We build laser welding cells for metal fabricators and sell them through dealers, who install and service them. We need a six-axis, hollow-wrist laser welding robot arm on a pedestal, with its laser head, filler wire feeder and spool, at 300 a year.

1. Carry 12 kg at the tool face, laser head included.
2. Reach at least 1,300 mm from the waist axis to the wrist centre. Turn at least 150° each way at the waist and 180° each way at the tool face.
3. Move at 200°/s or more on the three main axes, and 400°/s or more on the three wrist axes.
4. Return to a taught point within 0.1 mm.
5. Weld stainless seams whose gap varies, with 1.2 mm filler wire from a 15 kg S300 spool (EN ISO 544). The operator must see the seam on a screen at the robot.
6. Take our laser's QBH fibre, 7 mm thick, which wants a 200 mm bend radius in work. Cooling water arrives at 4 bar, argon at 0.5 bar.
7. Fit our dealers' existing stands: four M16 on a 260 mm square.
8. Fit their existing tools: eight M4 and a 4 H7 pin hole on a 56 mm circle, between a 50 mm bore and a 62 mm pilot.
9. Raise the robot's foot 500 to 650 mm above a concrete floor, on an area of at most 550 mm square. Total mass at most 300 kg.
10. Run from our controller's 200 V drives, on 1.5 kW. The arm must hold its pose when power is cut, and know its position when power returns.
11. Work in a dusty welding shop, to IP54, and meet ISO 10218-1.

We have machining, sheet metal, welding and assembly in house, and regular suppliers for castings, forgings, gears, mouldings, extrusions, electronics, heat treatment and coatings.

# The design

**1. What the arm must hold**

The worst static case is the arm stretched level. I estimate 18 kg for the lower arm, 28 kg for the elbow with feeder, 13 kg for the forearm, and 15 kg for wrist and payload. The shoulder then holds 9.81 × (18×0.31 + 28×0.65 + 13×1.03 + 15×1.43) ≈ 575 N m. The elbow holds about 180 N m.

Hard braking with the arm upright loads the pedestal most. The shoulder's 1,960 N m peak comes with about 2 kN sideways at 1.03 m height, so the floor sees about 4 kN m.

**2. Link lengths**

The shoulder stands 155 mm ahead of the waist axis. The lower arm is 614 mm, and the forearm 640 mm with a 200 mm offset. Reach is 155 + 614 + √(640² + 200²) = 1,439 mm.

**3. Where wire, fibre and spool go**

- **Wire:** the liner runs through a 50 mm passage in elbow and forearm. The feeder sits on the elbow with its wire line on the roll axis, so roll twists the liner but does not swing it. The liner leaves at the fork, and a loop on the forearm's right side pays out as bend and flange turn.
- **Fibre:** taking it through the wrist loses. The tool face is only 100 mm from the bend axis, so a 90° bend there allows about 100 mm radius, fixed by the casting. I carry fibre, water, gas and signals over the arm. Those loops are also too tight today, but can be slung longer without new castings. My tool plate closes the flange bore; other tools can use it.
- **Spool:** it stands on the turret. At the elbow, its 15.75 kg would add 15.75 × 9.81 × 0.614 = 95 N m at the shoulder, nearly half the reserve.

**4. Six drives round a free passage**

| Axis | Motor and total ratio | Rated N m | Top speed | Motor rpm |
|---|---|---|---|---|
| Waist | 1 kW, 110.25 | 420 | 240°/s | 4,410 |
| Shoulder | 1.6 kW, 129 | 780 | 230°/s | 4,945 |
| Elbow | 1 kW, 105 | 400 | 260°/s | 4,550 |
| Roll | 400 W, 75 | 66 | 440°/s | 5,500 |
| Bend | 200 W, 70 | 31 | 470°/s | 5,483 |
| Flange | 200 W, 31.4 | 15 | 700°/s | 3,667 |

The main axes use cycloidal reducers whose own bearings carry the links. The waist unit is hollow, for the harness. With 780 N m against 575, the shoulder needs no balancer.

For the wrist I considered motors behind the elbow, driving through concentric tubes. Two more tubes with 3 mm walls and 1 mm gaps would open the roll shaft's bore from 57 to 73 mm. Instead, both wrist motors lie in the forearm, each with a belt in one prong of the fork. Roll and bend use 50:1 strain wave units. The flange is driven by belt, bevel pair and spur gears.

At the rated torques, and with 2 N m for the wrist's own weight, a 12 kg load may sit (31−2)/(12×9.81) = 0.25 m from the bend axis and 15/(12×9.81) = 0.127 m from the flange axis. The head weighs about 5 kg.

**5. Taking the play out of the wrist**

The roll gears have 0.12 mm of backlash at a 56.25 mm radius. At a seam 300 mm off the axis that is 0.64 mm, far over the target. A sprung scissor gear behind the wheel takes it up with 9 × 57 N × 0.047 m = 24 N m. The flange has the same, with 6 × 57 × 0.03075 = 10.5 N m. Both exceed the moment of the head's weight, by my estimate 5×9.81×0.28+2 = 16 N m on roll, with the wrist, and 5×9.81×0.13 = 6 N m on the flange. A heavier tool can overcome the springs and open the play in one direction.

Nine M3 screws hold the flange gear by friction. Even at a poor 2.5 kN preload and 0.10 friction they hold 9 × 2,500 × 0.10 × 0.0358 = 81 N m, against a 30 N m peak.

**6. Links and pedestal**

The lower arm is a hollow aluminium box, about 104 × 57 mm at mid-length with 7 mm walls. Two 44 mm openings in its inner wall lie on the neutral axis. The full 1,960 N m would bend it to about 45 MPa there. A356 in T6 yields at about 165 MPa; fatigue is still to be worked out.

The pedestal's column is 250 mm square with 8 mm walls. Under 700 N m from the stretched arm it tilts by 0.04 mm at full reach; a 150 mm column of the same wall would give 0.19 mm. Four M12 anchors see at most about 4/(2×0.283) = 7 kN each, to be checked against their rating in the site's concrete. They stand outside the top plate's outline, so they can be drilled in place.

**7. Stops and power loss**

Every motor has a spring brake and an absolute encoder. A lithium cell on a board in the base keeps the turn counts.

Shoulder and elbow have 20 mm steel dogs that meet sleeved M16 screws. I haven't shown that these stop the arm at full speed; if they can't, they need a part that gives, as the waist has. The waist meets an S355 blade 2° past its ±170° limit. The blade gives from about 20×30²/4×345/73 = 21 kN and hardens to an estimated 27 kN. The drive's peak is 1,260/0.164 = 7.7 kN. The blade is replaced after a crash.

**8. A head for uneven gaps**

A scanner mirror swings the spot across the seam. A camera looks down the same beam and feeds the monitor on the turret. Lenses of 60 and 190 mm focal length are used; moving the first by ±2 mm shifts the focus by 2×(190/60)² = ±20 mm. The wire adjusts ±3 mm across the seam and ±5 mm in height. Two window drawers protect the optics. Water cools the fibre plug, then the head body.

**9. Cables**

The main harness makes one loose turn in the base, which winds and unwinds with the waist, then rises through a 52 mm bore. The wrist harness coils round the passage tube behind the roll gears. Two plug pairs in the elbow separate them. The hose pack slides through a ring on the forearm, so its two upper loops share their length.

**Making**

- **Base:** sand-cast iron, stiff where mass does not move.
- **Turret, lower arm, elbow, forearm, wrist housing:** sand-cast A356, T6, then milled. At 300 a year, patterns and cores suit these hollow shapes. Most machined faces carry 3 mm of stock.
- **Belt and elbow covers:** sand-cast A356 with 2° draft.
- **Roll gears:** 42CrMo4, hobbed, teeth hardened. **Flange gears:** 16MnCr5, case-hardened, since a module 1 tooth carries 30/0.0375 = 800 N at peak.
- **Head blocks:** milled 6061. **Barrels and lens cell:** turned 6061. **Nozzle tip:** copper.
- **Pedestal and spool stand:** S235, cut, welded and powder-coated; the stand's post and liner arm are bent and screwed on.
- **Bought:** motors, reducers, bearings, bevel gears, belts, optics, feeder and monitor.

**Assembly and service**

1. Weld, coat and anchor the pedestal.
2. Fit waist reducer, turret and waist motor to the base.
3. Add shoulder drive, lower arm and elbow.
4. Build the wrist on the bench; fit it between the prongs, then the bend reducer and trunnion from either side. Add motors and belts.
5. Bolt the roll shaft to the forearm, enter it in the elbow, and fit the roll drive.
6. Lay the harnesses, push in the passage tube, close the covers, grease, and set the zeros with a two-pin gauge.
7. Bolt the arm to the pedestal; mount monitor, head and wire feed; dress the hoses.

Belts tension on slotted motor plates. Grease plugs and window drawers open from outside.

**Check against the brief**

1. **12 kg:** static drive torque met within the distances in section 4; acceleration, castings and bearings to be tested.
2. **Reach and turning:** met, 1,439 mm, ±170° and ±210°. With the flange near zero, the hose stay meets the forearm's ring at about +66° of bend, and with the flange near 180° it meets the forearm's underside at about −80°, so the controller blocks both corners. With all three wrist axes at their ends the pack twists more than it will bear for long; the longer loops of item 6 must ease that too.
3. **Speed:** met, 230°/s at the slowest main axis and 440°/s at the slowest wrist axis, within the motors' 5,000 and 6,000 rpm. The controller holds roll to 440°/s, since 470°/s would take 5,875 rpm, over its reducer's 5,600 rpm catalogue limit. It holds the waist to 240°/s, which is its reducer's limit of 40 rpm at the output; 260°/s would be 43 rpm.
4. **0.1 mm:** to be tested. The springs do not take up the play of the bevel pair, about 0.05 mm at the focus, or of the waist gears, about 0.07 mm at full reach. Points must be approached from one side, or both pairs meshed closer.
5. **Seam, wire and screen:** provided; weld quality to be tested.
6. **Fibre radius:** missed. I estimate 107 mm in the upper loops and about 72 mm at the ends of travel. Full swings will also wear pack and arm harness early, and a worn harness can bare 200 V, while a broken fibre can burn. Before release both need longer free loops, with the fibre at 200 mm or more in every pose, which may cost headroom and some wrist travel, but not the flange's ±180°; a flexing test must then set when dealers replace them. The model doesn't have these longer loops yet; it still shows both pack and harness with the short ones. Water and gas tightness: to be tested.
7. **Foot pattern:** met, four holes for M16 on a 260 mm square.
8. **Tool face:** met, eight M4 and a 4 mm pin hole on a 56 mm circle, between a 50 mm bore and a 62 mm pilot. Leave out its pin for tools that bring their own.
9. **Pedestal:** met, 580 mm high on 470 mm square. Mass is estimated at 259 kg, to be weighed.
10. **Power:** 200 V met; 1.5 kW, holding and position memory to be tested. Lifting the stretched arm at 230°/s takes 575×4.01 = 2.3 kW at the shoulder alone. You still have to tell me whether 1.5 kW is an average or a peak; if a peak, the controller must slow such lifts to under 150°/s, short of item 3's 200°/s.
11. **IP54 and ISO 10218-1:** to be tested.

design.py (build123d, millimetres) builds the pieces and their assembly, and ends with product, the parts list, where each made piece names the folder of its shop programs. Part 1 of 5:

FILE: design.py
"""Laser welding robot: a six-axis hollow-wrist arm on a pedestal, with laser head, wire feeder and spool."""

import math
from collections import defaultdict, namedtuple
from functools import cache

from build123d import *


# ---------------------------------------------------------------- axes
# The arm faces -y. Its axes are S (waist), L (shoulder), U (elbow), R (roll), B (bend) and T (flange).
SHOULDER = (-155, 450)  # y and z of the L axis over the foot
LOWER_ARM, ELBOW_OFFSET, FOREARM, WRIST_LENGTH = 614, 200, 640, 100
POSE = dict(S=0, L=-15, U=-21, R=0, B=-39, T=0)
TRAVEL = dict(S=(-170, 170), L=(-90, 155), U=(-85, 150), R=(-150, 150), B=(-135, 90), T=(-210, 210))
PASSAGE = 50  # through elbow, forearm and wrist
STOCK, DRAFT = 3, 2  # on the machined faces of castings, and degrees on the walls of cast covers
CENTRE = (0, 0)
ZERO_HOLE = 4  # a hole at each side of a joint; at the axis's zero a two-pin gauge enters both
DOWEL_PLAY, DOWEL_FLOAT = 0.02, 0.5  # a dowel's slot is so much wider than its nominal size, and so much longer at each end
NIP, SPIGOT = 0.2, 1  # the gap behind a piece that clamps a bearing ring, and how far a cap reaches into the bearing's seat

# ISO metric coarse threads, ISO 273 medium clearance holes, ISO 4762 heads and keys
PITCH = {3: 0.5, 4: 0.7, 5: 0.8, 6: 1, 8: 1.25, 10: 1.5, 12: 1.75, 16: 2}
CLEAR = {3: 3.4, 4: 4.5, 5: 5.5, 6: 6.6, 8: 9, 10: 11, 12: 13.5, 16: 18}
HEAD_D = {3: 5.5, 4: 7, 5: 8.5, 6: 10, 8: 13, 10: 16, 12: 18, 16: 24}
HEX_KEY = {3: 2.5, 4: 3, 5: 4, 6: 5, 8: 6, 10: 8, 12: 10, 16: 14}


def polar(radius, angle, about=CENTRE):
    return about[0] + radius * math.cos(math.radians(angle)), about[1] + radius * math.sin(math.radians(angle))


def circle_of(d, count, start=0, about=CENTRE):
    return [polar(d / 2, start + 360 * k / count, about) for k in range(count)]


def grid(us, vs):
    return [(u, v) for u in us for v in vs]


def box(u0, u1, v0, v1, r=0):
    """An outline is a list of corners (u, v, radius)."""
    return [(u0, v0, r), (u1, v0, r), (u1, v1, r), (u0, v1, r)]


def square(size, r=0):
    return box(-size / 2, size / 2, -size / 2, size / 2, r)


def octagon(size, corner, r=0):
    a, b = size / 2, size / 2 - corner
    return [(u, v, r) for u, v in ((a, -b), (a, b), (b, a), (-b, a), (-a, b), (-a, -b), (-b, -a), (b, -a))]


def symmetric(half):
    """An outline from its right half."""
    return half + [(-u, *rest) for u, *rest in half[::-1]]


def moved(corners, to=CENTRE, turn=0):
    c, s = math.cos(math.radians(turn)), math.sin(math.radians(turn))
    return [(to[0] + u * c - v * s, to[1] + u * s + v * c, *r) for u, v, *r in corners]


def belt_centres(teeth, small, large):
    """The distance between two pulleys that a belt of so many teeth spans."""
    free = BELT_PITCH * (teeth - (small + large) / 2)
    return (free + math.sqrt(free**2 - 2 * ((large - small) * BELT_PITCH / math.pi) ** 2)) / 4


# ---------------------------------------------------------------- pedestal
FLOOR_SIZE, FLOOR_T, TOP_SIZE, TOP_T, PEDESTAL_H = 470, 20, 350, 20, 580
COLUMN, COLUMN_WALL, COLUMN_R = 250, 8, 24
COLUMN_H = PEDESTAL_H - FLOOR_T - TOP_T
ANCHORS, ANCHOR_L = grid((-200, 200), (-200, 200)), 65
FOOT_BOLTS = grid((-130, 130), (-130, 130))

# ---------------------------------------------------------------- drives
Motor = namedtuple("Motor", "frame length pilot pilot_l pcd screw flange shaft shaft_l shoulder key end_screw")
MAIN_MOTOR = Motor(110, 156, 95, 5, 130, 8, 12, 19, 36, 6, 6, 6)  # S and U
SHOULDER_MOTOR = Motor(130, 178, 110, 5, 145, 8, 12, 22, 36, 6, 6, 6)
ROLL_MOTOR = Motor(60, 118, 50, 3, 70, 4, 6, 14, 30, 5, 5, 5)
WRIST_MOTOR = ROLL_MOTOR._replace(length=100, shaft=8, shaft_l=16, key=2, end_screw=3)  # B and T
STATOR_END, BRAKE_END = 0.6, 0.82  # shares of a motor's length
SOCKET_H, SOCKET_MOUTH = 13, 14  # axis of a large motor's angled sockets over its frame, and their reach

Cycloid = namedtuple("Cycloid", "flange_d pilot carrier nose flange back pcd screws screw out_pcd out_screw ratio")
L_GEAR = Cycloid(188, 158, 136, 30, 18, 24, 173, 12, 8, 108, 10, 129)
U_GEAR = Cycloid(158, 130, 112, 28, 16, 22, 145, 12, 6, 88, 8, 105)
CARRIER_SCREWS, MOTOR_RECESS = 9, 16
HUB_WASHERS, HUB_WASHER_T = {10: (10.5, 25), 8: (8.4, 21)}, 4  # DIN 7349: 120 MPa on the casting at full preload
GEAR_SEAT = -36  # x of the faces that both reducers' flanges lie on
S_GEAR_H, S_CARRIER, S_CASE, S_RATIO = 72, 186, 250, 36.75  # hollow waist reducer
S_CARRIER_BOLTS = circle_of(150, 6, 30)
S_CASE_BOLTS, S_CASE_DOWEL = [polar(116.5, a) for a in (0, 20, 110, 150, 200, 220, 300, 330)], polar(116.5, 260)
S_MODULE, S_PINION, S_WHEEL = 1.5, 30, 90
S_MOTOR_ANGLE = 60
S_MOTOR_AT = polar(S_MODULE * (S_PINION + S_WHEEL) / 2, S_MOTOR_ANGLE)
S_PINION_L, S_PINION_FACE = 31, 18
S_PINION_ROOM, S_SEAL_LAND = 56, 5  # the room's floor runs on under the pinion, as the face for the case's O-ring
WAVE_RATIO = 50  # both strain wave units
# The roll shaft runs in a crossed roller bearing; a reducer beside it drives its wheel. Levels are from the forearm's back face
R_FLANGE, R_FLANGE_T, R_PILOT, R_BORE, R_SHAFT_END = 128, 10, 100, 57, 42
R_BEARING, R_BEARING_Z, R_CAP_D, R_CAP_T = (90, 115, 13), 22, 134, 11
R_MODULE, R_PINION, R_WHEEL, R_TEETH_Z, R_FACE, R_HUB_END = 1.5, 50, 75, 43, 15, 78
R_WHEEL_SEAT = (R_BEARING[0] + 0.02, R_BEARING_Z + R_BEARING[2], R_SHAFT_END + NIP)  # bore, from, to
R_FRONT_SEAL, R_HUB_SEAL, WIRE_GROOVE = (R_PILOT, 115, 7), (80, 95, 8), (11, 38)
R_OUT_BOLTS, R_CAP_BOLTS, R_WHEEL_BOLTS, R_DOWEL = circle_of(116, 8, 22.5), circle_of(124, 8, 22.5), circle_of(67, 8)[1:], polar(36, 157.5)
R_OUTPUT, R_BODY, R_NOSE, R_CASE, R_CASE_END, R_CASE_PILOT, R_SPIGOT, R_ADAPTER_T = 63, 86, 36, 107, 46, 67, 20, 16  # strain wave unit 25
R_CASE_BOLTS, R_PINION_BOLTS = circle_of(96, 10, 18), circle_of(42, 8)
B_FLANGE, B_BODY, B_OUTPUT, B_NOSE, B_FLANGE_T = 90, 74, 62, 26, 6
B_CASE_BOLTS = circle_of(82, 8, 22.5)
B_OUT_BOLTS = [polar(25, a + b) for a in (90, 270) for b in (-25, 0, 25)]
B_CLAMP_FACE, B_CLAMP_T = ("+X", -28), 3  # a steel plate under each three heads: 90 MPa on the casting at full preload
BELT_PITCH, BELT_W, PULLEY_W, PULLEY_FLANGE = 5, 9, 11.5, 1  # HTD 5M
PITCH_LINE, BELT_TOOTH, GROOVE = 0.57, (2.06, 1.49, 0.43), (2.16, 1.6, 0.5)  # ISO 13050 H5M: depth, radius, and radius at the land
B_BELT, T_BELT = (155, 20, 28), (132, 14, 44)  # teeth of belt, motor pulley and driven pulley
MOTOR_PLATE_T, PLATE_SCREWS = 4, [(-42, 16), (42, 16), (0, -43)]
MOTOR_PLATE = [(-50, 6, 4), (-31, -31, 4), (0, -54, 10), (31, -31, 4), (50, 6, 4), (50, 24, 4), (32, 31, 4), (-32, 31, 4), (-50, 24, 4)]
BEVEL_MODULE, BEVEL_PINION, BEVEL_WHEEL, BEVEL_FACE = 1, 15, 30, 5.5
T_PINION, T_WHEEL, T_SHIFT, T_FACE, T_HUB = 15, 75, 0.3, 12, 5  # module 1, case-hardened; 1150 MPa on the flanks at peak torque
T_SHAFT = ((T_PINION + T_WHEEL) / 2, 0)
BACKLASH, BEVEL_PLAY = 0.06, 0.02  # a hobbed tooth, and a lapped bevel tooth, is so much thinner
# Behind the wheels of R and T lies a loose scissor gear. Springs, half sunk in each, turn it against the pinion's other flank, with 24 and
# 10 N m, more than the head's weight asks. So they take up the backlash, and give way to run-out and to an error of the centres
Scissor = namedtuple("Scissor", "module teeth shift bore radius springs")
R_SCISSOR = Scissor(R_MODULE, R_WHEEL, 0, R_HUB_SEAL[0], 47, [a + b for a in (60, 180, 300) for b in (-30, 0, 30)])
T_SCISSOR = Scissor(1, T_WHEEL, -T_SHIFT, 53, 30.75, [a + b for a in (60, 180, 300) for b in (-23, 23)])
SCISSOR_T, SCISSOR_PLAY, SCISSOR_FLOAT = 6, 0.04, 0.1
SPRING_D, SPRING_WIRE, SPRING_FREE, SPRING_FITTED, SPRING_SEAT = 5, 1, 14, 11.5, -5.7  # 57 N each
SPRING_POCKET = box(-3, 3, SPRING_SEAT, SPRING_SEAT + SPRING_FITTED + 0.4, 1.05)
PIN_D, PIN_L, PIN_THREAD, PIN_HEAD = 4, 6, (3, 7), (7, 3)  # shoulder screw
TUBE_GRIP = 0.08  # interference of the pressed tubes
SEAT_GRIP, SHAFT_GRIP = 0.01, 0.01  # N7 seats and m5 journals of the ball bearings

# ---------------------------------------------------------------- base and turret, over the foot
FOOT_SIZE, FOOT_T, DRUM_R, DRUM_WALL, DRUM_TOP = 320, 17, 150, 9, 174
DECK_UNDER, DECK_TOP = 88, 104
PLUG_BOX_W, PLUG_BOX_H, PLUG_BOX_FRONT, PLUG_BOX_BACK = 310, 130, 160, 240
PLUG_PLATE_W, PLUG_PLATE_T, PLUG_PLATE_SCREWS = 300, 4, grid((-135, 0, 135), (9, 121))
SOCKET_AT, SOCKET_SCREWS, SOCKET_EARTH = (0, 48), grid((-52, 52), (-16, 16)), (36, -10)
BOARD_AT, BOARD_SIZE, BOARD_T, BOARD_HOLES, STANDOFF = (100, 65), (70, 84), 1.6, grid((-30, 30), (-37, 37)), 8
CELL_AT = (-26, 23)
BASE_DOWELS, TURRET_DOWELS, HUB_DOWELS = grid((-146, 146), (-94, 94)), [polar(116.5, a) for a in (130, 175, 345)], grid((0,), (-16, 16))  # they also hold the castings on the mill
BASE_CLIP_ANGLE, BASE_CLIP_R, BASE_CLIP_Z = 125, 116, 56
BASE_CLIP = polar(BASE_CLIP_R, BASE_CLIP_ANGLE)
SPIRAL_R, SPIRAL_Z, SPIRAL_END_R, SPIRAL_INWARD = 124, 14, 105, 60  # the harness goes once round the drum, and heads in for the waist
INNER_EARTH_FACE, INNER_EARTHS = ("+Y", PLUG_BOX_FRONT + 16), grid((-115,), (65, 40))
OUTER_EARTH_FACE, OUTER_EARTHS, PEDESTAL_EARTH = ("-X", -PLUG_BOX_W / 2 - 8), grid((185, 215), (50,)), (120, -TOP_T / 2)
S_PLUG, S_CARRIER_RING, S_CASE_RING = (48, -30), 100, 205  # grease outlet, and the O-rings in the reducer's faces
S_INLET, S_INLET_END = (DRUM_R + 4, 0, 95), (41, 0)  # grease goes in through the deck, under the reducer
WAIST_TUBE, WAIST_SEAL = 60, (60, 80, 8)
TURRET_R, TURRET_UNDER, TURRET_DECK = 160, DECK_TOP + S_GEAR_H, 222
SHOULDER_R, SHOULDER_RIM, L_MOTOR_X = 102, 24, 8
TUB_WALL = 9
# z, x from and to, y from and to, corner radius on the arm's side and on the open side
TURRET_ROWS = [(205, -62, 154, -153, 153, 30, 150), (270, -54, 154, -166, 150, 30, 148), (335, -43, 152, -200, 140, 26, 150),
               (400, -35, 150, -238, 130, 24, 152), (465, -32, 148, -252, 120, 22, 154)]
STAND_X, STAND_BOLTS = 176, grid((-52, -22), (195, 235))
MONITOR_BOSS_Z, MONITOR_BOLTS = 255, [(114, -153), (140, -153)]
TURRET_CLIP, TURRET_CLIP_Z, TURRET_HOSE_CLIP = (-88, 14), 272, (-122, 78)
TURRET_HOSE_TURN = 60  # the clip leads the hose pack outward, so that its loop opens beside the shoulder
LUG_TOP, LUG_PLUG, LUG_SIDE, LUG_SCREWS = 574, (-9, -186), ("+X", 20), grid((-195, -177), (562,))
L_INLET = (LUG_PLUG[0], -14, 404)  # grease goes in through the stop lug, and out at the top
STOP_SCREW, PAD_D, DOG_D, L_STOP_R, U_STOP_R = 16, 34, 20, 122, 102
# The waist's stop is a blade that bends, and is changed after a crash. The dog meets it 2 degrees past the controller's limit;
# it stands twice the drive's peak torque, and gives at about 27 kN, so that 28 mm take the stretched arm's 730 J
S_STOP_X, S_STOP_T, BLADE_ROOT, BLADE_TIP, BLADE_BOLTS = DRUM_R + 4, 20, (15, 70), (9, 163), grid((-32, 32), (50,))
BLADE = symmetric([(52, 30, 5), (52, BLADE_ROOT[1], 5), (*BLADE_ROOT, 8), (*BLADE_TIP, 3)])
S_DOG_W, S_DOG_TOP, S_DOG_FOOT, S_DOG_NOSE = 96, TURRET_UNDER + 10, 16, (11, 143)  # it is keyed in a groove of the turret
S_DOG_BOLTS, S_DOG_SEAT = grid((S_STOP_X + S_STOP_T / 2,), (-35, 35)), 12
U_DOG_ANGLE, DOG_L, DOG_GRIP, ARM_DOG_SEAT = -101, 50, 0.04, 33
ARM_DOGS = [(0, L_STOP_R), polar(U_STOP_R, U_DOG_ANGLE, (0, LOWER_ARM))]
L_PADS = [polar(L_STOP_R, 90 + a, SHOULDER) for a in (TRAVEL["L"][0] - 13.5, TRAVEL["L"][1] + 13.5)]
U_PADS = [polar(U_STOP_R, a + U_DOG_ANGLE) for a in (TRAVEL["U"][0] - 16, TRAVEL["U"][1] + 16)]

# ---------------------------------------------------------------- lower arm, from the L axis
ARM_OUT, ARM_IN, ARM_WALL, HUB_FACE, HUB_WEB, ARM_PAD = -114, -57, 7, -55, -100, -116
ELBOW_R, ELBOW_RIM = 87, 23
# z, y from and to
ARM_ROWS = [(20, -93, 93), (100, -67, 64), (180, -55, 52), (260, -52, 53), (340, -50, 53), (420, -51, 52), (505, -59, 58), (594, -79, 79)]
ARM_HOLES, ARM_HOLE_D = [(0, 220), (0, 402)], 44
ARM_USER_HOLES = grid((-15, 15), (272, 302))
ARM_CLIPS, ARM_HOSE_CLIP, ARM_EARTH = grid((16,), (112, 256, 400)), (-27, 265), (-27, 185)

# ---------------------------------------------------------------- elbow housing, from the U axis
ROLL_AXIS = (0, ELBOW_OFFSET)
U_MOTOR_X, ROLL_FACE, ELBOW_BACK, ELBOW_COVER_BACK, ELBOW_WALL = 14, -240, -70, -22, 7.5
ELBOW_SECTION = [(74, 126, 50), (74, 275, 50), (-60, 275, 60), (-182, 252, 32), (-182, 126, 32)]
ELBOW_COVER_SCREWS = [(53, 147), (53, 254), (-62, 266), (-165, 243), (-166, 142), (-62, 135)]
ELBOW_LUG_TURNS = (315, 45, 95, 140, 225, 270)
GEAR_FLOOR, GEAR_PLATE_Y, GEAR_PLATE_T, GEAR_PLATE_STEP = -199, -174, 12, -41.5  # the roll gears' room and its lid
R_REDUCER_Y = GEAR_PLATE_Y - 1
R_MOTOR_Y = R_REDUCER_Y + R_CASE_END + R_ADAPTER_T
WHEEL_LID = moved(octagon(130, 36, 11), ROLL_AXIS)
PINION_LID = moved([(-20, 57, 11), (-105, 57, 11), (-150, 45, 11), (-150, -45, 11), (-105, -57, 11), (-20, -57, 11)], ROLL_AXIS)
GEAR_PLATE_SCREWS = moved([polar(65, a) for a in (-67.5, -22.5, 22.5, 67.5)] + grid((-48,), (-50, 50)) + grid((-141,), (-36, 36)), ROLL_AXIS)
GEAR_PLATE_DOWELS, TIE_POST, TIE_POST_L, HUB_POST, HUB_POST_L = grid((-72,), (150, 250)), (-58, 246), 60, (32, 10), 35
MOTOR_DOME_R, MOTOR_DOME_Y = 41, 14
R_MOTOR_AT = (-R_MODULE * (R_PINION + R_WHEEL) / 2, ELBOW_OFFSET)
R_INLET, R_OUTLET = (-112, -211, 178), (0, -184, 277)  # grease
ELBOW_GLAND, ELBOW_GLAND_Z, ELBOW_GROMMET, ELBOW_GROMMET_X, GLAND = (-138, -105), 96, (-125, 96), 48, 32  # the motors' plugs pass the holes
ELBOW_HOSE_CLIP, ELBOW_LUG, ELBOW_PLUG = (-160, 205), -108, (-9, 0)
U_OUTLET = (ELBOW_PLUG[0], 100, 0)  # grease
USER_PAD_Z, USER_PAD_HOLES, USER_PAD_SIDE, USER_PAD_SCREW = 296, grid((37,), (-156, -126)), ("+X", 52), (-141, 286)
SHELF_Z, SHELF_BOLTS = 105, grid((-18, 10), (2, 60))
FEEDER_PLATE_T, FEEDER_BOLTS = 15, grid((-20, 44), (135, 225))

# ---------------------------------------------------------------- forearm, from the wrist centre
FOREARM_BACK = FOREARM + ROLL_FACE
PRONG = [(-52, -62, 51), (75, -36, 200), (200, -26, 400), (388, -22, 24), (388, 102, 24), (222, 102, 150), (-52, 42, 51)]
PRONG_RIM, COVER_DEPTH, COVER_WALL, COVER_SEAT = 9, 15, 4, 6
COVER_BOSS = 15  # inside the covers, round each screw's counterbore
LEFT_IN, LEFT_WEB, LEFT_RIM, RIGHT_IN, RIGHT_WEB, RIGHT_RIM = 66, 75, 84, -55, -68, -90
FORK_RELIEF, WRIST_SWEEP = 2, 105  # where the wrist sweeps, the prongs are cast back, to 3 from it or more
# y, z from and to, corner radius below
FOREARM_ROWS = [(110, -30, 72, 12), (180, -36, 89, 34), (250, -39, 100, 48), (320, -43, 100, 52), (386, -47, 98, 54)]
FORK_CENTRE, FOREARM_HOSE_CLIP, FOREARM_CLIP_Z = 116, (-36, 286), 103
FOREARM_DOWELS = [(205, -6), (366, -4), (286, 14)]  # through both webs; they locate and hold the casting on the mill
COVER_SCREWS = [(32, 56), (130, 77.3), (250, 97.5), (355, 97.5), (383.5, 40), (340, -18.5), (245, -20.5), (140, -26.3), (45, -37.5)]
NOSE_SCREWS = [(-34, 33.7), (-47.5, 0.5), (-34, -32.2)]  # of the left cover
WRIST_MOTOR_Z, T_PLATE_X, B_PLATE_X = 58, 73, -76
T_MOTOR_AT = (math.sqrt(belt_centres(*T_BELT) ** 2 - WRIST_MOTOR_Z**2), WRIST_MOTOR_Z)
B_MOTOR_AT = (math.sqrt(belt_centres(*B_BELT) ** 2 - WRIST_MOTOR_Z**2), WRIST_MOTOR_Z)
TIES = dict(B=(40, 325), T=(-33, 272))
GUARD_D, GUARD_Y, GUARD_SEAT, BUSH_L, GUARD_SEAL = 55, 172, 26, 9, (54, 66, 7)
GUARD_JOURNAL, GUARD_FIT, GUARD_BUSH = 24, GUARD_SEAL[0] + 0.2, (59, 6)  # its turned ends, and their seats
GUARD_L = FOREARM + ELBOW_COVER_BACK + 3 - GUARD_Y - BUSH_L
GUARD_SCREW, WIRE_MOUTH = (0, GUARD_Y + 18), 80
GUARD_SPOT, GUARD_BACKING = 68, 6  # the exit bush's spot face, and the wall between it and the motor room
SUPPORT_BEARING, T_BEARING, SHAFT_BEARING, INPUT_BEARING = (50, 65, 7), (70, 86, 8), (12, 28, 8), (8, 22, 11)

# ---------------------------------------------------------------- wrist, from the wrist centre
WRIST_R, WRIST_FRONT, WRIST_BACK, CHEEK_R, LEFT_CHEEK, RIGHT_CHEEK = 53, -91, -50, 36, 65, -42
T_BEARING_Y = WRIST_FRONT + SPIGOT
RETAINER_T, RETAINER_BOLTS, TRUNNION_BOLTS = 7, circle_of(96, 6, 30), grid((-12.5, 12.5), (-15, 15))
TOOL_PILOT, TOOL_BOLTS, TOOL_DOWEL = 62, circle_of(56, 8, 22.5), (0, 28)
FLANGE_NECK, FLANGE_TUBE, FLANGE_SEAL_D = 76, T_SCISSOR.bore, 60
FLANGE_GEAR_BOLTS = [polar(T_SCISSOR.radius, a + b) for a in (60, 180, 300) for b in (-46, 0, 46)]
SHAFT_END, TEETH_END, SHAFT_BEARINGS, WHEEL_BACK, WHEEL_FRONT = -78, -58, (-55, -27), 18.7, 6  # along the pinion shaft
WHEEL_BORE, WHEEL_JOURNAL, WHEEL_KEY, BEARING_NUT, BEARING_NUT_L = 10, 9.98, 3, 30, 8
BEARINGS_END = SHAFT_BEARINGS[1] + SHAFT_BEARING[2]
TRUNNION_PILOT, TRUNNION_NOSE, T_RECESS = 26, 27, 2  # the nose reaches into the T pulley's recess
PINION_BACK, PINION_PIN, INPUT_SEAT, BEVEL_SHIM = 20.2, 18.3, 22, 0.3  # from the bevel gears' apex; the shims are picked to set their mesh
BEVEL_ROOM, T_INLET, T_OUTLET = 32, (T_SHAFT[0], 21, 37), (0, -71, -55)  # grease goes in at the bevel gears, and out under the wheel

# ---------------------------------------------------------------- laser head, from the level of its mirrors
HEAD_ANGLE, HEAD_OFFSET = 45, (0, -216, -56)  # from the tool face
TOOL_PLATE_T, BRACKET_W, BRACKET_FRONT = 16, 44, -160
BRACKET_BOLTS, ADAPTER_BOLTS, BODY_BOLTS = grid((-12, 12), (48,)), [(-14, -6), (14, -6), (0, 20)], grid((-56, 17), (-19, 19))
BRACKET_DOWELS, ADAPTER_DOWELS, BODY_DOWELS = [(-17, 40), (17, 56)], grid((-15, 15), (7,)), grid((-56, 17), (0,))
BEAM_IN, BEAM_OUT = (-8, 0), (-86, 0)  # collimator and nozzle
BODY_LEFT, BODY_RIGHT, BODY_D, BODY_H = -114, 24, 50, 52
FOCUS_H, FOCUS_BOLTS = 48, grid((-23.5, 23.5), (-11, 11))
DRAWER_Z, DRAWER_SCREWS, DRAWER_W, DRAWER_H = (-13.5, -27.5), (-22, 22), 52, 13.4
SLOT_W, SLOT_H, DRAWER_T, APERTURE, GASKET_T, GASKET_GAP = 38, 10, 9.9, 18, 1, 0.8
WINDOW_D, WINDOW_T, WINDOW_Z, WINDOW_SEAL_T = 22, 2.5, 0, 3  # the seal holds the glass down and presses on the slot's roof
SIDE_SCREWS, DRIVER_PLATE_SCREWS, DRIVER_SCREWS = grid((-19, 19), (-19, 19)), grid((-40,), (-17, 17)), grid((-33,), (50, 130))
COLLIMATOR_L, BARREL_L, TUBE_L, TIP_L, STAND_OFF = 114, 48, 53, 22, 20
FIBRE_END, LENS_SEAT, LENS_T, LENS_BED = 1.5, 53, 4.5, 1.2  # the fibre ends 60 over its lens; an O-ring in the bed holds each lens down
# The collimating lens slides 2 each way in its cell, which moves the focus 20 each way; two rings set and lock the cell's pin.
CELL_D, CELL_ENDS, CELL_THREAD, FOCUS_TRAVEL, FOCUS_PIN_Z, FOCUS_PIN_SEAT = 27, (42, 101), 24, 2, 94, ("+X", 13)
FOCUS_THREAD, FOCUS_RING_D, FOCUS_RING_T = 36, 47, 7
WATER_PORTS, WATER_Z = grid((-47,), (-16, 16)), -17  # the cooling water goes down, across under the beam, and up
WATER_PLUG = (5, 5.5)
STAY_FACE, STAY_T, STAY_FOOT, STAY_CLIP = ("-Y", 26.5), 16, 14, (BEAM_IN[0], 361)  # carries the hose pack over the fibre plug
STAY_BOLTS, STAY_DOWELS = (grid(xs, (STAY_FACE[1] + STAY_T / 2,)) for xs in ((-68, -12), (-46, -30)))
ADAPTER_H = 56
FOCUS_Z = -BODY_H / 2 - FOCUS_H - BARREL_L - TUBE_L - TIP_L - STAND_OFF
MIRROR_SCREWS, GAS_PORT, GAS_CLIP = grid((-18, 18), (-18, 18)), (0, -39.5), (13, -62)
SCANNER_SOCKET = (-43, -51, 62)  # on the driver
SHIELD_FLAT, SHIELD_PORT = ("-X", -16.5), (0, -16)
# The wire comes from the robot's side, along the seam; the scanner swings the spot across it.
POSTS, POST_L, WIRE_ANGLE, GUIDE_GAP, GUIDE_L = grid(BEAM_OUT[:1], (38, 56)), 116, 38, 8, 112
# The wire is set 3 each way across the seam by the slide that carries the posts, and 5 each way in height by the clamp on them.
SLIDE_T, SLIDE_TRAVEL, SLIDE_BOLTS, WIRE_TIP_L = 10, 3, grid((-68, -28), (41,)), 18
CLAMP_FACE, CLAMP_TOP = ("+X", BEAM_OUT[0] + 11), -140
CLAMP_SCREWS = [(y, CLAMP_TOP - 5) for _, y in POSTS] + [polar(64, WIRE_ANGLE, (0, FOCUS_Z))]

# ---------------------------------------------------------------- spool, monitor and dress
SPOOL_D, SPOOL_W, SPOOL_X, SPOOL_AT = 300, 100, 277, (170, 455)  # EN ISO 544 spool S300
STAND_T, BEAM_W, BEAM_H, BEAM_WALL, BEAM_Z, BEAM_FROM, BEAM_TO = 8, 60, 80, 4, 225, -8, 212
POST_W, POST_TOP, POST_FOOT, POST_BOLTS = 70, 664, 60, grid((-22, 0, 22), (44,))
POST_H = POST_TOP - BEAM_Z - BEAM_H / 2
LINER_ARM_TOP, LINER_ARM_LEG, LINER_ARM, LINER_X, LINER_ARM_BOLTS = 684, 70, 92, 62, (630, 650)
HUB_BOLTS, SUPPLY_BOLTS = circle_of(44, 3), grid((-40, 0), (352,))
MONITOR_SIZE, MONITOR_AT, MONITOR_BACK, MONITOR_SCREWS = (204, 158, 26), (130, 212), -189, grid((-37.5, 37.5), (-55, 20))  # VESA 75
MONITOR_LEG, MONITOR_BRACKET_T = 110, 4
CLIP_BORES, CLIP_FOOT = {"Base clip": 16.5, "Harness clip": 19.2, "Hose clip": 35}, 9
LINER_RING, LINER_RING_TURN, LINER_RING_BORE = (230, 72), 45, 16.5  # on the right belt cover; the liner slides in it
GUIDE_BORE = 50  # the hose pack slides and turns in the ring on the forearm, so that its two upper loops share their length


# ================================================================ features
# A face is a side and a level, such as ("+X", 14). Points on it are (y, z), (x, z) or (x, y).
# Each feature goes into the piece that is being built; those that a machine cuts are also listed in CUTS.
CUTS = []
AXES = {"X": ((0, 1, 0), (0, 0, 1), (1, 0, 0)), "Y": ((1, 0, 0), (0, 0, 1), (0, 1, 0)), "Z": ((1, 0, 0), (0, 1, 0), (0, 0, 1))}
ADD, CUT = Mode.ADD, Mode.SUBTRACT


def outward(face):
    return Vector(AXES[face[0][1]][2]) * (1 if face[0][0] == "+" else -1)


def spot(face, point):
    u, v, w = map(Vector, AXES[face[0][1]])
    return u * point[0] + v * point[1] + w * face[1]


def sunk(face, depth):
    return face[0], face[1] - depth * (1 if face[0][0] == "+" else -1)


def on(face, point=CENTRE, turn=0):
    """A place on a face, with z pointing out of it."""
    return Plane(spot(face, point), x_dir=spot((face[0], 0), polar(1, turn)), z_dir=outward(face)).location


def strokes(corners):
    """An outline as lines (start, end) and arcs (start, middle, end)."""
    bends = []
    for before, here, after in zip(corners[-1:] + corners[:-1], corners, corners[1:] + corners[:1]):
        p, r = Vector(here[:2]), here[2] if len(here) > 2 else 0
        a, b = (Vector(before[:2]) - p).normalized(), (Vector(after[:2]) - p).normalized()
        half = math.radians(a.get_angle(b)) / 2
        bends.append([p + a * (r / math.tan(half)), p + (a + b).normalized() * (r / math.sin(half) - r), p + b * (r / math.tan(half))] if r else [p])
    out = []
    for bend, following in zip(bends, bends[1:] + bends[:1]):
        out += [bend] * (len(bend) == 3) + [[bend[-1], following[0]]] * ((bend[-1] - following[0]).length > 1e-6)
    return [[(p.X, p.Y) for p in stroke] for stroke in out]


def inset(corners, by):
    """The outline that lies so far inside a counter-clockwise one."""
    out = []
    for before, here, after in zip(corners[-1:] + corners[:-1], corners, corners[1:] + corners[:1]):
        a, b = (Vector(here[:2]) - Vector(before[:2])).normalized(), (Vector(after[:2]) - Vector(here[:2])).normalized()
        shift = Vector(-a.Y - b.Y, a.X + b.X) * (by / (1 + a.dot(b)))
        out.append((here[0] + shift.X, here[1] + shift.Y, max(here[2] - math.copysign(by, a.cross(b).Z), 3)))
    return out


def sketch(face, corners):
    points = [[spot(face, p) for p in stroke] for stroke in strokes(corners)]
    return Face(Wire([Edge.make_line(*p) if len(p) == 2 else Edge.make_three_point_arc(*p) for p in points]))


def prism(face, corners, depth, edge=0, far_edge=0, draft=0):
    """An outline drawn into the face, with its near and far edges rounded; with draft it narrows toward the face."""
    far, rise = sketch(sunk(face, depth), corners), outward(face) * depth
    solid = Solid.extrude_taper(far if far.normal_at().dot(rise) > 0 else -far, rise, draft) if draft else Solid.extrude(sketch(face, corners), -rise)
    for radius, end in ((edge, -1), (far_edge, 0)):
        if radius:
            solid = solid.fillet(radius, solid.faces().sort_by(Axis((0, 0, 0), outward(face)))[end].edges())
    return solid


def rod(face, point, d, depth):
    return Solid.make_cylinder(d / 2, depth, Plane(spot(face, point), z_dir=-outward(face)))


def blend(sections):
    """A smooth body through (face, outline) sections."""
    return Solid.make_loft([sketch(face, corners).outer_wire() for face, corners in sections])


def pad(face, corners, depth, edge=0, far_edge=0, mode=ADD, draft=0):
    add(prism(face, corners, depth, edge, far_edge, draft), mode=mode)


def boss(face, points, d, depth, mode=ADD):
    add([rod(face, p, d, depth) for p in points], mode=mode)


def drafted_boss(face, points, d, depth, mode=ADD):
    add([Solid.make_cone(d / 2, d / 2 + depth * math.tan(math.radians(DRAFT)), depth, Plane(spot(face, p), z_dir=-outward(face)))
         for p in points], mode=mode)


def revolved(corners, side="Z", about=CENTRE, mode=ADD):
    """A round body from corners (radius, level, fillet)."""
    revolve(on(("+" + side, 0), about) * sketch(("+Y", 0), corners), Axis(spot(("+" + side, 0), about), AXES[side][2]), mode=mode)


def turned(outside, inside=(), edge=0.3):
    """A lathe piece about z from stations (diameter, z), both lists from the bottom up; its outer corners are chamfered."""
    def broken(stations, sign):
        ends = [(stations[0][0] - sign * 9, stations[0][1]), *stations, (stations[-1][0] - sign * 9, stations[-1][1])]
        out = []
        for (d0, z0), (d, z), (d1, z1) in zip(ends, ends[1:], ends[2:]):
            if z0 == z and d1 == d and sign * (d - d0) > 2 * edge:
                out += [(d - sign * 2 * edge, z), (d, z + edge)]
            elif z1 == z and d0 == d and sign * (d - d1) > 2 * edge:
                out += [(d, z - edge), (d - sign * 2 * edge, z)]
            else:
                out.append((d, z))
        return out
    outer, inner = broken(outside, 1), broken(inside, -1) if inside else []
    revolved([(d / 2, z) for d, z in outer + (inner or [(0, outside[0][1]), (0, outside[-1][1])])[::-1]])
    CUTS.append(dict(kind="turned", outside=outer, inside=inner))


def steps(start, *lengths):
    """Stations of a stepped shaft or bore, from (diameter, z of its end)."""
    starts = [start] + [z for _, z in lengths]
    return [station for (d, z), z0 in zip(lengths, starts) for station in ((d, z0), (d, z))]


def billet(face, corners, depth):
    """A piece that is milled round its outline."""
    pad(face, corners, depth)
    CUTS.append(dict(kind="billet", face=face, corners=corners, depth=depth))


def plate(corners, thickness, holes=(), windows=()):
    """A laser-cut blank on z = 0; holes are (diameter, points)."""
    top = ("+Z", thickness)
    pad(top, corners, thickness)
    for d, points in holes:
        boss(top, points, d, thickness, CUT)
    for window in windows:
        pad(top, window, thickness, mode=CUT)
    CUTS.append(dict(kind="plate", corners=corners, thickness=thickness, holes=holes, windows=windows))


def angle_plate(leg, flange, width, thickness, holes=(), flange_holes=()):
    """A strip on z = 0 from x = 0 to leg, whose end is bent up to the height flange; flange holes are at (y, z)."""
    r = 1.5 * thickness
    pad(("+Y", width / 2), [(0, 0), (leg, 0, r + thickness), (leg, flange), (leg - thickness, flange), (leg - thickness, thickness, r),
                            (0, thickness)], width)
    for d, points in holes:
        boss(("+Z", thickness), points, d, thickness, CUT)
    for d, points in flange_holes:
        boss(("+X", leg), points, d, thickness, CUT)
    CUTS.append(dict(kind="angle", leg=leg, flange=flange, width=width, thickness=thickness, radius=r, holes=holes, flange_holes=flange_holes))


def faced(face, corners, stock=STOCK):
    """All that stands over the face is taken off with a face mill."""
    pad(sunk(face, -stock - 1), corners, stock + 1, mode=CUT)
    CUTS.append(dict(kind="faced", face=face, corners=corners, stock=stock))


def pocket(face, corners, depth):
    pad(face, corners, depth, mode=CUT)
    CUTS.append(dict(kind="pocket", face=face, corners=corners, depth=depth))


def bored(face, point, d, depth, cored=0, lead=0, fit=False, island=0):
    """A round seat; cored is the hole that is there before, lead the chamfer at its mouth, a fit is held to H7, and an island stays."""
    seat = rod(face, point, d, depth)
    add(seat.cut(rod(face, point, island, depth)) if island else seat, mode=CUT)
    if lead:
        add(Solid.make_cone(d / 2 + lead, d / 2 - lead, 2 * lead, Plane(spot(face, point), z_dir=-outward(face))), mode=CUT)
    CUTS.append(dict(kind="bored", face=face, point=point, d=d, depth=depth, cored=cored, lead=lead, fit=fit, island=island))


def drilled(face, points, d, depth, flat=False, reamed=False):
    boss(face, points, d, depth, CUT)
    if reamed:
        boss(face, points, d - 0.2, depth + 1, CUT)
    CUTS.append(dict(kind="drilled", face=face, points=points, d=d, depth=depth, flat=flat, reamed=reamed))


def dowel_slot(face, point, pivot, d, depth):
    """It points at the dowel or pilot that locates the piece: its own dowel only clocks it, whatever the error of their distance."""
    r, turn = (d + DOWEL_PLAY) / 2, math.degrees(math.atan2(point[1] - pivot[1], point[0] - pivot[0]))
    pocket(face, moved(box(-r - DOWEL_FLOAT, r + DOWEL_FLOAT, -r, r, r), point, turn), depth)


def hole_and_slot(face, points, d, depth):
    """The seats for a pair of dowels that stand in another piece."""
    drilled(face, points[:1], d, depth, reamed=True)
    dowel_slot(face, points[1], points[0], d, depth)


def spot_faced(face, points, d, stock=STOCK):
    drilled(sunk(face, -stock), points, d, stock, flat=True)


def tapped(face, points, size, depth, pitch=None, through=False):
    pitch = pitch or PITCH[size]
    boss(face, points, size, depth, CUT)
    if not through:
        boss(face, points, round(size - pitch, 1), depth + 3 * pitch, CUT)
    CUTS.append(dict(kind="tapped", face=face, points=points, size=size, depth=depth, pitch=pitch, through=through))


def threaded(d, pitch, tip, shoulder):
    """An outside thread along z; it is drawn plain."""
    CUTS.append(dict(kind="threaded", d=d, pitch=pitch, tip=tip, shoulder=shoulder))


def jig_hole(at, along, d, depth, tap=False, reamed=False, pitch=None):
    """A cross or slanted hole, drilled in a jig."""
    add(Solid.make_cylinder(d / 2, depth, Plane(at, z_dir=along)), mode=CUT)
    if tap:
        pitch = pitch or PITCH[d]
        add(Solid.make_cylinder(round(d - pitch, 1) / 2, depth + 2 * pitch, Plane(at, z_dir=along)), mode=CUT)
    CUTS.append(dict(kind="jig", at=tuple(at), along=tuple(along), d=d, depth=depth, pitch=pitch, reamed=reamed))


def zero_hole(at, along):
    jig_hole(at, along, ZERO_HOLE, 5)


def grease_port(at, along, length=0, size=10, thread=10):
    """The thread for a plug, and the drilling on to the grease room."""
    jig_hole(at, along, size, thread, tap=True, pitch=1)
    if length:
        d = 9 if length > 60 else 6
        jig_hole(at, along, d, length)
        add(Solid.make_cone(d / 2, 0, 0.3 * d, Plane(Vector(at) + Vector(along) * length, z_dir=along)), mode=CUT)  # the drill's point


def broached(w, reach, z0, z1):
    """A groove along a bore, toward +x."""
    pad(("+Z", z1), box(0, reach, -w / 2, w / 2), z1 - z0, mode=CUT)
    CUTS.append(dict(kind="keyway", w=w, reach=reach, z0=z0, z1=z1))


def keyway(bore, key, z0, z1):
    """DIN 6885 keyway through a hub."""
    broached(key, bore / 2 + {2: 1, 3: 1.4, 5: 2.3, 6: 2.8}[key], z0, z1)


def flank(module, teeth, shift, radius, backlash):
    """Half the angle of an involute tooth of 20 degrees at that radius."""
    pressure = math.radians(20)
    roll = math.acos(min(1, module * teeth / 2 * math.cos(pressure) / radius))
    thick = module * (math.pi / 2 + 2 * shift * math.tan(pressure)) - backlash
    return math.degrees(thick / (module * teeth) + math.tan(pressure) - pressure - math.tan(roll) + roll)


def lost_angle(module, teeth):
    """How far a hobbed gear turns from flank to flank of its mate."""
    return math.degrees(4 * BACKLASH / (module * teeth))


def hobbed(module, teeth, z0, z1, shift=0, backlash=BACKLASH):
    """Involute tooth gaps; a tooth lies on +x."""
    root, tip = module * (teeth / 2 + shift - 1.25), module * (teeth / 2 + shift + 1.1)
    radii = [root + 0.35 * module, (root + tip) / 2 + 0.2 * module, tip]
    halves = [180 / teeth - flank(module, teeth, shift, r, backlash) for r in radii]
    left, right = ([(*polar(r, 180 / teeth + way * a), z0) for r, a in zip(radii, halves)] for way in (1, -1))
    gap = Face(Wire([Edge.make_three_point_arc(*left), Edge.make_three_point_arc(left[2], (*polar(tip, 180 / teeth), z0), right[2]),
                     Edge.make_three_point_arc(*right[::-1]), Edge.make_three_point_arc(right[0], (*polar(root, 180 / teeth), z0), left[0])]))
    extrude([gap.rotate(Axis.Z, 360 * k / teeth) for k in range(teeth)], z1 - z0, dir=(0, 0, 1), mode=CUT)
    CUTS.append(dict(kind="hobbed", module=module, teeth=teeth, z0=z0, z1=z1, shift=shift, backlash=backlash))


def spring_pockets(face, gear):
    for angle in gear.springs:
        pocket(face, moved(SPRING_POCKET, polar(gear.radius, angle), angle), SPRING_D / 2 + 0.1)


def scissor_pins(gear):
    return circle_of(2 * gear.radius + 1, 3)


def scissor_seat(face, gear):
    """The back of a wheel: pockets for the springs, and sunk seats for the shoulder screws that keep the scissor gear on."""
    seat = PIN_L + PIN_HEAD[1] - SCISSOR_T
    spring_pockets(face, gear)
    drilled(face, scissor_pins(gear), PIN_D + 0.2, seat, flat=True)
    tapped(sunk(face, seat), scissor_pins(gear), PIN_THREAD[0], PIN_THREAD[1] + 1)


def hexagon(flats):
    return circle_of(flats / math.cos(math.radians(30)), 6)


# ================================================================ pedestal
def make_floor_plate():
    with BuildPart() as piece:
        plate(octagon(FLOOR_SIZE, 15), FLOOR_T, [(80, [CENTRE])])  # vent
        for anchor in ANCHORS:
            jig_hole((*anchor, FLOOR_T), (0, 0, -1), 14, FLOOR_T + 5)
    return piece.part


def make_column():
    with BuildPart() as piece:
        with BuildSketch():
            RectangleRounded(COLUMN, COLUMN, COLUMN_R)
            RectangleRounded(COLUMN - 2 * COLUMN_WALL, COLUMN - 2 * COLUMN_WALL, COLUMN_R - COLUMN_WALL, mode=CUT)
        extrude(amount=COLUMN_H)
    return piece.part


def make_top_plate():
    with BuildPart() as piece:
        plate(square(TOP_SIZE, 12), TOP_T)
        for bolt in FOOT_BOLTS:
            jig_hole((*bolt, TOP_T), (0, 0, -1), 16, TOP_T + 4, tap=True)
        jig_hole((-TOP_SIZE / 2, PEDESTAL_EARTH[0], TOP_T + PEDESTAL_EARTH[1]), (1, 0, 0), 5, 10, tap=True)
    return piece.part


# ================================================================ base
@cache
def base_casting():
    inner, half = DRUM_R - DRUM_WALL, PLUG_BOX_W / 2
    with BuildPart() as casting:
        pad(("+Z", FOOT_T + 2), square(FOOT_SIZE, 12), FOOT_T + 2 + STOCK, edge=3)
        revolved([(0, 10), (DRUM_R + 8, 10), (DRUM_R + 8, FOOT_T + 2), (DRUM_R, FOOT_T + 2, 7), (DRUM_R, DRUM_TOP + STOCK), (0, DRUM_TOP + STOCK)])
        pad(("+Z", 90), box(-95, 95, 90, PLUG_BOX_FRONT + 20, 12), 90 + STOCK, edge=8)  # cable duct
        fillet(casting.edges(Select.NEW), 5)
        pad(("+Z", PLUG_BOX_H), [(-half, PLUG_BOX_FRONT, 12), (half, PLUG_BOX_FRONT, 12), (half, PLUG_BOX_BACK + STOCK),
                                 (-half, PLUG_BOX_BACK + STOCK)], PLUG_BOX_H + STOCK, edge=2.5)
        pad(("-X", -S_STOP_X - STOCK), box(-54, 54, 28, BLADE_ROOT[1] + 2, 6), 24, edge=2)  # seat of the stop
        boss(sunk(OUTER_EARTH_FACE, -STOCK), OUTER_EARTHS, 16, 14)
        revolved([(0, -5), (inner, -5), (inner, DECK_UNDER, 8), (0, DECK_UNDER)], mode=CUT)  # cable room
        revolved([(0, DECK_TOP + STOCK), (100, DECK_TOP + STOCK), (106, DECK_TOP - 4), (inner, DECK_TOP - 4, 8), (inner, 180), (0, 180)],
                 mode=CUT)  # reducer room
        pad(("+Y", PLUG_BOX_FRONT + 15), box(-87, 87, 7, 80, 8), 85, mode=CUT)
        pad(("+Y", PLUG_BOX_BACK - 12), box(8 - half, half - 8, 7, PLUG_BOX_H - 7, 6), 60, 4, 4, CUT)
        pad(("+Y", PLUG_BOX_BACK + 5), box(15 - half, half - 15, 17, PLUG_BOX_H - 17, 8), 25, mode=CUT)
        boss(("-Z", BASE_CLIP_Z - STOCK), [BASE_CLIP], 24, 40)
        boss(("+X", 23 - S_STOP_X), BLADE_BOLTS, 2 * STOP_SCREW, 12)
        boss(sunk(INNER_EARTH_FACE, -STOCK), INNER_EARTHS, 16, 14)
        boss(("+X", S_INLET[0]), [S_INLET[1:]], 20, 110)  # rib round the grease way
        boss(("+Z", 120), [CENTRE], WAIST_TUBE - 2 * STOCK, 40, CUT)
    return casting.part

def make_base():
    with BuildPart() as piece:
        add(base_casting())
        for dowel in BASE_DOWELS:
            jig_hole((*dowel, -STOCK), (0, 0, 1), 16, 11)
            revolved([(0, 11 - STOCK), (8, 11 - STOCK), (0, 15.8 - STOCK)], "Z", dowel, CUT)  # the drill's point
            jig_hole((*dowel, -STOCK), (0, 0, 1), 8, FOOT_T + 8)
        faced(("-Z", 0), box(-162, 162, -162, 248))
        spot_faced(("-Z", DECK_UNDER + 1.5), S_CARRIER_BOLTS, 22)
        spot_faced(("-Z", BASE_CLIP_Z), [BASE_CLIP], 26)
        tapped(("-Z", BASE_CLIP_Z), [BASE_CLIP], 5, 10)
        bored(("+Z", DRUM_TOP + STOCK), CENTRE, 2 * DRUM_R + 4, STOCK, cored=2 * (DRUM_R - DRUM_WALL))
        bored(("+Z", DECK_TOP + STOCK), CENTRE, S_CARRIER, STOCK, cored=54, lead=0.5, fit=True)
        bored(("+Z", DECK_TOP), CENTRE, WAIST_TUBE, DECK_TOP - DECK_UNDER + 1, cored=54, lead=0.5, fit=True)
        drilled(("+Z", DECK_TOP), S_CARRIER_BOLTS, CLEAR[12], 17)
        spot_faced(("+Z", FOOT_T), FOOT_BOLTS, 34)
        drilled(("-Z", 0), FOOT_BOLTS, CLEAR[16], FOOT_T + 2)
        for side in (("-Z", 0), ("+Z", PLUG_BOX_H)):
            pocket(side, box(-168, 168, PLUG_BOX_BACK, PLUG_BOX_BACK + 22, 11), PLUG_BOX_H / 2 + 1)
        tapped(("+Y", PLUG_BOX_BACK), PLUG_PLATE_SCREWS, 5, 9)
        pocket(("-X", -S_STOP_X - STOCK), box(-60, 60, 23, BLADE_ROOT[1] + 8, 11), STOCK)
        tapped(("-X", -S_STOP_X), BLADE_BOLTS, STOP_SCREW, 23, through=True)
        grease_port(S_INLET, (-1, 0, 0), S_INLET[0] - S_INLET_END[0] + 3.5)
        drilled(("+Z", DECK_TOP), [S_INLET_END], 7, DECK_TOP - S_INLET[2])
        zero_hole((0, -DRUM_R, DRUM_TOP - 8), (0, 1, 0))
        for face, points in ((INNER_EARTH_FACE, INNER_EARTHS), (OUTER_EARTH_FACE, OUTER_EARTHS)):
            spot_faced(face, points, 20)
            tapped(face, points, 5, 11)
    return piece.part


def make_waist_stop():
    with BuildPart() as piece:
        plate(BLADE, S_STOP_T)
        for bolt in BLADE_BOLTS:
            jig_hole((*bolt, S_STOP_T), (0, 0, -1), STOP_SCREW + 0.5, S_STOP_T + 6)
    return piece.part


def make_waist_dog():  # it lies as on the turret
    under = ("-Z", S_DOG_TOP - S_DOG_FOOT)
    with BuildPart() as piece:
        billet(("+X", S_STOP_X + S_STOP_T),
               symmetric([(*S_DOG_NOSE, 2), (S_DOG_NOSE[0], under[1], 6.5), (S_DOG_W / 2 - 0.05, under[1], 2), (S_DOG_W / 2 - 0.05, S_DOG_TOP, 1)]), S_STOP_T)
        drilled(under, S_DOG_BOLTS, 14, S_DOG_FOOT - S_DOG_SEAT, flat=True)
        drilled(under, S_DOG_BOLTS, CLEAR[8], S_DOG_FOOT)
    return piece.part


def make_connector_plate():
    with BuildPart() as piece:
        plate(box(-PLUG_PLATE_W / 2, PLUG_PLATE_W / 2, 2, PLUG_BOX_H - 2, 5), PLUG_PLATE_T,
              [(CLEAR[5], PLUG_PLATE_SCREWS), (4.2, moved(BOARD_HOLES, (-BOARD_AT[0], BOARD_AT[1])))],
              [moved(box(-45, 45, -18, 18, 3), SOCKET_AT)])
        for screw in moved(SOCKET_SCREWS, SOCKET_AT):
            jig_hole((*screw, PLUG_PLATE_T), (0, 0, -1), 4, PLUG_PLATE_T + 2, tap=True)
    return piece.part


def make_backup_board():
    with BuildPart() as piece:
        with BuildSketch():
            Rectangle(*BOARD_SIZE)
            with Locations(BOARD_HOLES):
                Circle(1.6, mode=CUT)
            with Locations(moved([(2.75, 6), (49.25, -6)], CELL_AT)):  # pegs of the cell holder
                Circle(1.3, mode=CUT)
        extrude(amount=BOARD_T)
    return piece.part


def make_waist_tube():  # keeps the harness off the centre gear and the grease in
    low, top = DECK_UNDER - DECK_TOP, TURRET_DECK + 2 - DECK_TOP
    with BuildPart() as piece:
        turned(steps(low, (WAIST_TUBE + TUBE_GRIP, 0), (68, 4), (WAIST_TUBE, top)), steps(low, (52, top)), edge=1)
    return piece.part


def make_waist_pinion():
    with BuildPart() as piece:
        turned(steps(0, (S_MODULE * (S_PINION + 2), S_PINION_FACE), (34, S_PINION_L)), steps(0, (MAIN_MOTOR.shaft, S_PINION_L)))
        keyway(MAIN_MOTOR.shaft, MAIN_MOTOR.key, 0, S_PINION_L)
        hobbed(S_MODULE, S_PINION, 0, S_PINION_FACE)
    return piece.part


# ================================================================ turret
def turret_skin(wall=0):
    return blend([(("+Z", z + (z - 335) * wall / 500), inset([(x0, y0, a), (x1, y0, b), (x1, y1, b), (x0, y1, a)], wall))
                  for z, x0, x1, y0, y1, a, b in TURRET_ROWS])


def gear_ring(about, radius, rim, gear, motor, motor_x):
    """The cast barrel that takes a cycloidal reducer on one side and its motor on the other."""
    back, hole, seat = GEAR_SEAT + gear.back + 2, motor.pilot / 2 - STOCK, motor.frame * 0.68
    boss(("+X", rim - 1), [about], 2 * radius - 16, rim - GEAR_SEAT + 20, CUT)
    boss(("-X", rim - 2), [about], 2 * seat, MOTOR_RECESS + 2, CUT)
    revolved([(gear.pilot / 2 - STOCK, GEAR_SEAT - STOCK), (radius, GEAR_SEAT - STOCK), (radius, rim, 9), (seat, rim), (seat - 2, motor_x + STOCK),
              (hole, motor_x + STOCK), (hole, back + 4), (gear.pilot / 2 - STOCK, back + 4, 3)], "X", about)


def gear_seats(about, rim, gear, motor, motor_x):
    seat, flange = ("-X", GEAR_SEAT), ("+X", motor_x)
    bored(seat, about, gear.pilot, gear.back + 2, cored=gear.pilot - 2 * STOCK, lead=1, fit=True)
    tapped(seat, circle_of(gear.pcd, gear.screws, 15, about), gear.screw, 2 * gear.screw + 4)
    bored(("+X", rim + MOTOR_RECESS), about, motor.frame * 1.4, MOTOR_RECESS + rim - motor_x, cored=motor.pilot - 2 * STOCK)
    bored(flange, about, motor.pilot, motor_x - GEAR_SEAT - gear.back - 5, cored=motor.pilot - 2 * STOCK, lead=1, fit=True)
    web = motor_x - GEAR_SEAT - gear.back - 4
    tapped(flange, circle_of(motor.pcd, 4, 45, about), motor.screw, 16, through=web <= 16)


@cache
def turret_casting():
    side_wall = prism(("+Y", 300), [(-90, 190), (-38, 190), (-36, 265, 80), (6, 370, 60), (6, 480), (-90, 480)], 600)
    with BuildPart() as casting:
        add(turret_skin())
        add(turret_skin(TUB_WALL).cut(side_wall), mode=CUT)
        pad(("+Y", 300), [(20, 500), (20, 372, 45), (105, 338, 120), (165, 255), (200, 255), (200, 500)], 600,
            mode=CUT)  # the rim sweeps down under the motor
        pad(("+X", 200), [(-60, 500), (-46, 305, 70), (70, 215), (200, 215), (200, 500)], 300, mode=CUT)  # and down to the deck behind
        revolved([(0, TURRET_UNDER - STOCK), (TURRET_R, TURRET_UNDER - STOCK, 3), (TURRET_R, TURRET_DECK + 2, 12), (0, TURRET_DECK + 2)])
        pad(("+Z", LUG_TOP + STOCK), box(-32, 20, -212, -160, 12), 50, edge=5)  # grease lug
        pad(("+X", 10), [(-70, 478), (-70, 388), (L_INLET[1], 388, 8), (L_INLET[1], 440, 14)], 10 - GEAR_SEAT + STOCK - 1, edge=4)  # stop lug
        boss(("-X", GEAR_SEAT - STOCK), L_PADS[1:], PAD_D, 48)
        gear_ring(SHOULDER, SHOULDER_R, SHOULDER_RIM, L_GEAR, SHOULDER_MOTOR, L_MOTOR_X)
        pad(("+Z", TURRET_DECK + 2), [(-158, -152, 14), (-50, -146), (-50, -20), (-158, -20, 14)], 18, 4, 4)  # transport lug
        pad(("+X", STAND_X + STOCK), box(-66, 18, 181, 249, 8), 42)  # pad of the spool stand
        pad(("+Z", MONITOR_BOSS_Z), [(98, -163, 8), (152, -163, 8), (152, -135, 8), (122, -88, 8), (92, -118, 8)], 20)
        boss(("-Z", TURRET_UNDER - 5), [CENTRE], 148, 35, CUT)  # gear room
        boss(("-Z", TURRET_UNDER + S_SEAL_LAND), [S_MOTOR_AT], S_PINION_ROOM, 50, CUT)
        pad(("-Z", TURRET_UNDER - 5), moved(box(50, S_CASE_RING / 2 - 4.5, -12, 12, 11), turn=S_MOTOR_ANGLE), 12, mode=CUT)  # for the pinion's screw
        revolved([(131, 170), (150, 170), (148, 208, 6), (133, 208, 6)], mode=CUT)  # lightening groove
        pad(("-Z", TURRET_UNDER - STOCK), [(128, -62, 3), (STAND_X - 1, -62, 3), (STAND_X - 1, 62, 8), (128, 62, 3)], 40)  # holds the stop dog
        boss(("+Z", 230), [CENTRE], 64, 30, CUT)
        boss(("+Z", TURRET_CLIP_Z + STOCK), [TURRET_CLIP], 24, 55)
        fillet(casting.edges(Select.NEW), 6)
    return casting.part


def make_turret():
    deck = ("+Z", TURRET_DECK)
    with BuildPart() as piece:
        add(turret_casting())
        drilled(("-Z", TURRET_UNDER), TURRET_DOWELS, 8, 50)
        bored(("-Z", TURRET_UNDER - STOCK), CENTRE, S_CASE, STOCK, cored=148, lead=0.5, fit=True)
        drilled(("-Z", TURRET_UNDER), S_CASE_BOLTS, CLEAR[10], 50)
        bored(("-Z", 206), CENTRE, WAIST_SEAL[1], WAIST_SEAL[2], cored=64, lead=0.5, fit=True)
        dowel_slot(("-Z", TURRET_UNDER), S_CASE_DOWEL, CENTRE, 8, 13)
        bored(("-Z", TURRET_UNDER - STOCK), CENTRE, 2 * STAND_X + 24, STOCK, island=S_CASE + 16)  # it runs 2 over the base's rim
        pocket(("-Z", TURRET_UNDER), box(S_STOP_X - 9, STAND_X + 14, -S_DOG_W / 2, S_DOG_W / 2, 8.5), S_DOG_TOP - TURRET_UNDER)
        tapped(("-Z", S_DOG_TOP), S_DOG_BOLTS, 8, 20)
        drilled(("-Z", 205), [(-136, -128)], 18, 20)
        pocket(sunk(deck, -22), moved(square(MAIN_MOTOR.frame + 4, 11), S_MOTOR_AT, S_MOTOR_ANGLE), 22)
        bored(deck, S_MOTOR_AT, MAIN_MOTOR.pilot, MAIN_MOTOR.pilot_l + 0.5, cored=56, lead=0.5, fit=True)
        tapped(deck, circle_of(MAIN_MOTOR.pcd, 4, S_MOTOR_ANGLE + 45, S_MOTOR_AT), 8, 18, through=True)
        spot_faced(deck, S_CASE_BOLTS, HUB_WASHERS[10][1] + 2)
        spot_faced(deck, [S_PLUG], 20)
        tapped(deck, [S_PLUG], 10, 17, pitch=1, through=True)
        spot_faced(deck, [TURRET_HOSE_CLIP], 26)
        tapped(deck, [TURRET_HOSE_CLIP], 5, 11)
        spot_faced(("+Z", TURRET_CLIP_Z), [TURRET_CLIP], 26)
        tapped(("+Z", TURRET_CLIP_Z), [TURRET_CLIP], 5, 10)
        tapped(("+Z", MONITOR_BOSS_Z), MONITOR_BOLTS, 6, 20, through=True)
        spot_faced(("+Z", LUG_TOP), [LUG_PLUG], 20)
        tapped(("+Z", LUG_TOP), [LUG_PLUG], 10, 10, pitch=1)
        drilled(("+Z", LUG_TOP), [LUG_PLUG], 6, 60)
        tapped(LUG_SIDE, LUG_SCREWS, 6, 10)
        bored(("-X", GEAR_SEAT - 14), SHOULDER, 2 * L_STOP_R + PAD_D + 4, 14, cored=L_GEAR.pilot - 2 * STOCK)
        gear_seats(SHOULDER, SHOULDER_RIM, L_GEAR, SHOULDER_MOTOR, L_MOTOR_X)
        tapped(("-X", GEAR_SEAT), L_PADS, STOP_SCREW, 33)
        faced(("+X", STAND_X), box(-68, 22, 171, 251))
        tapped(("+X", STAND_X), STAND_BOLTS, 8, 19)
        grease_port(L_INLET, (0, -1, 0), 90)
        zero_hole((0, -TURRET_R, TURRET_UNDER + 8), (0, 1, 0))
        zero_hole((GEAR_SEAT + 9, SHOULDER[0] - SHOULDER_R, SHOULDER[1]), (0, 1, 0))
    return piece.part


# ================================================================ lower arm
HUBS = [(CENTRE, SHOULDER_R, L_GEAR), ((0, LOWER_ARM), ELBOW_R, U_GEAR)]


def carrier_x(gear):
    return GEAR_SEAT - gear.flange - gear.nose


def lower_arm_skin(wall=0):
    return blend([(("+Z", z), inset(box(ARM_OUT, ARM_IN, y0, y1, 15), wall)) for z, y0, y1 in ARM_ROWS])
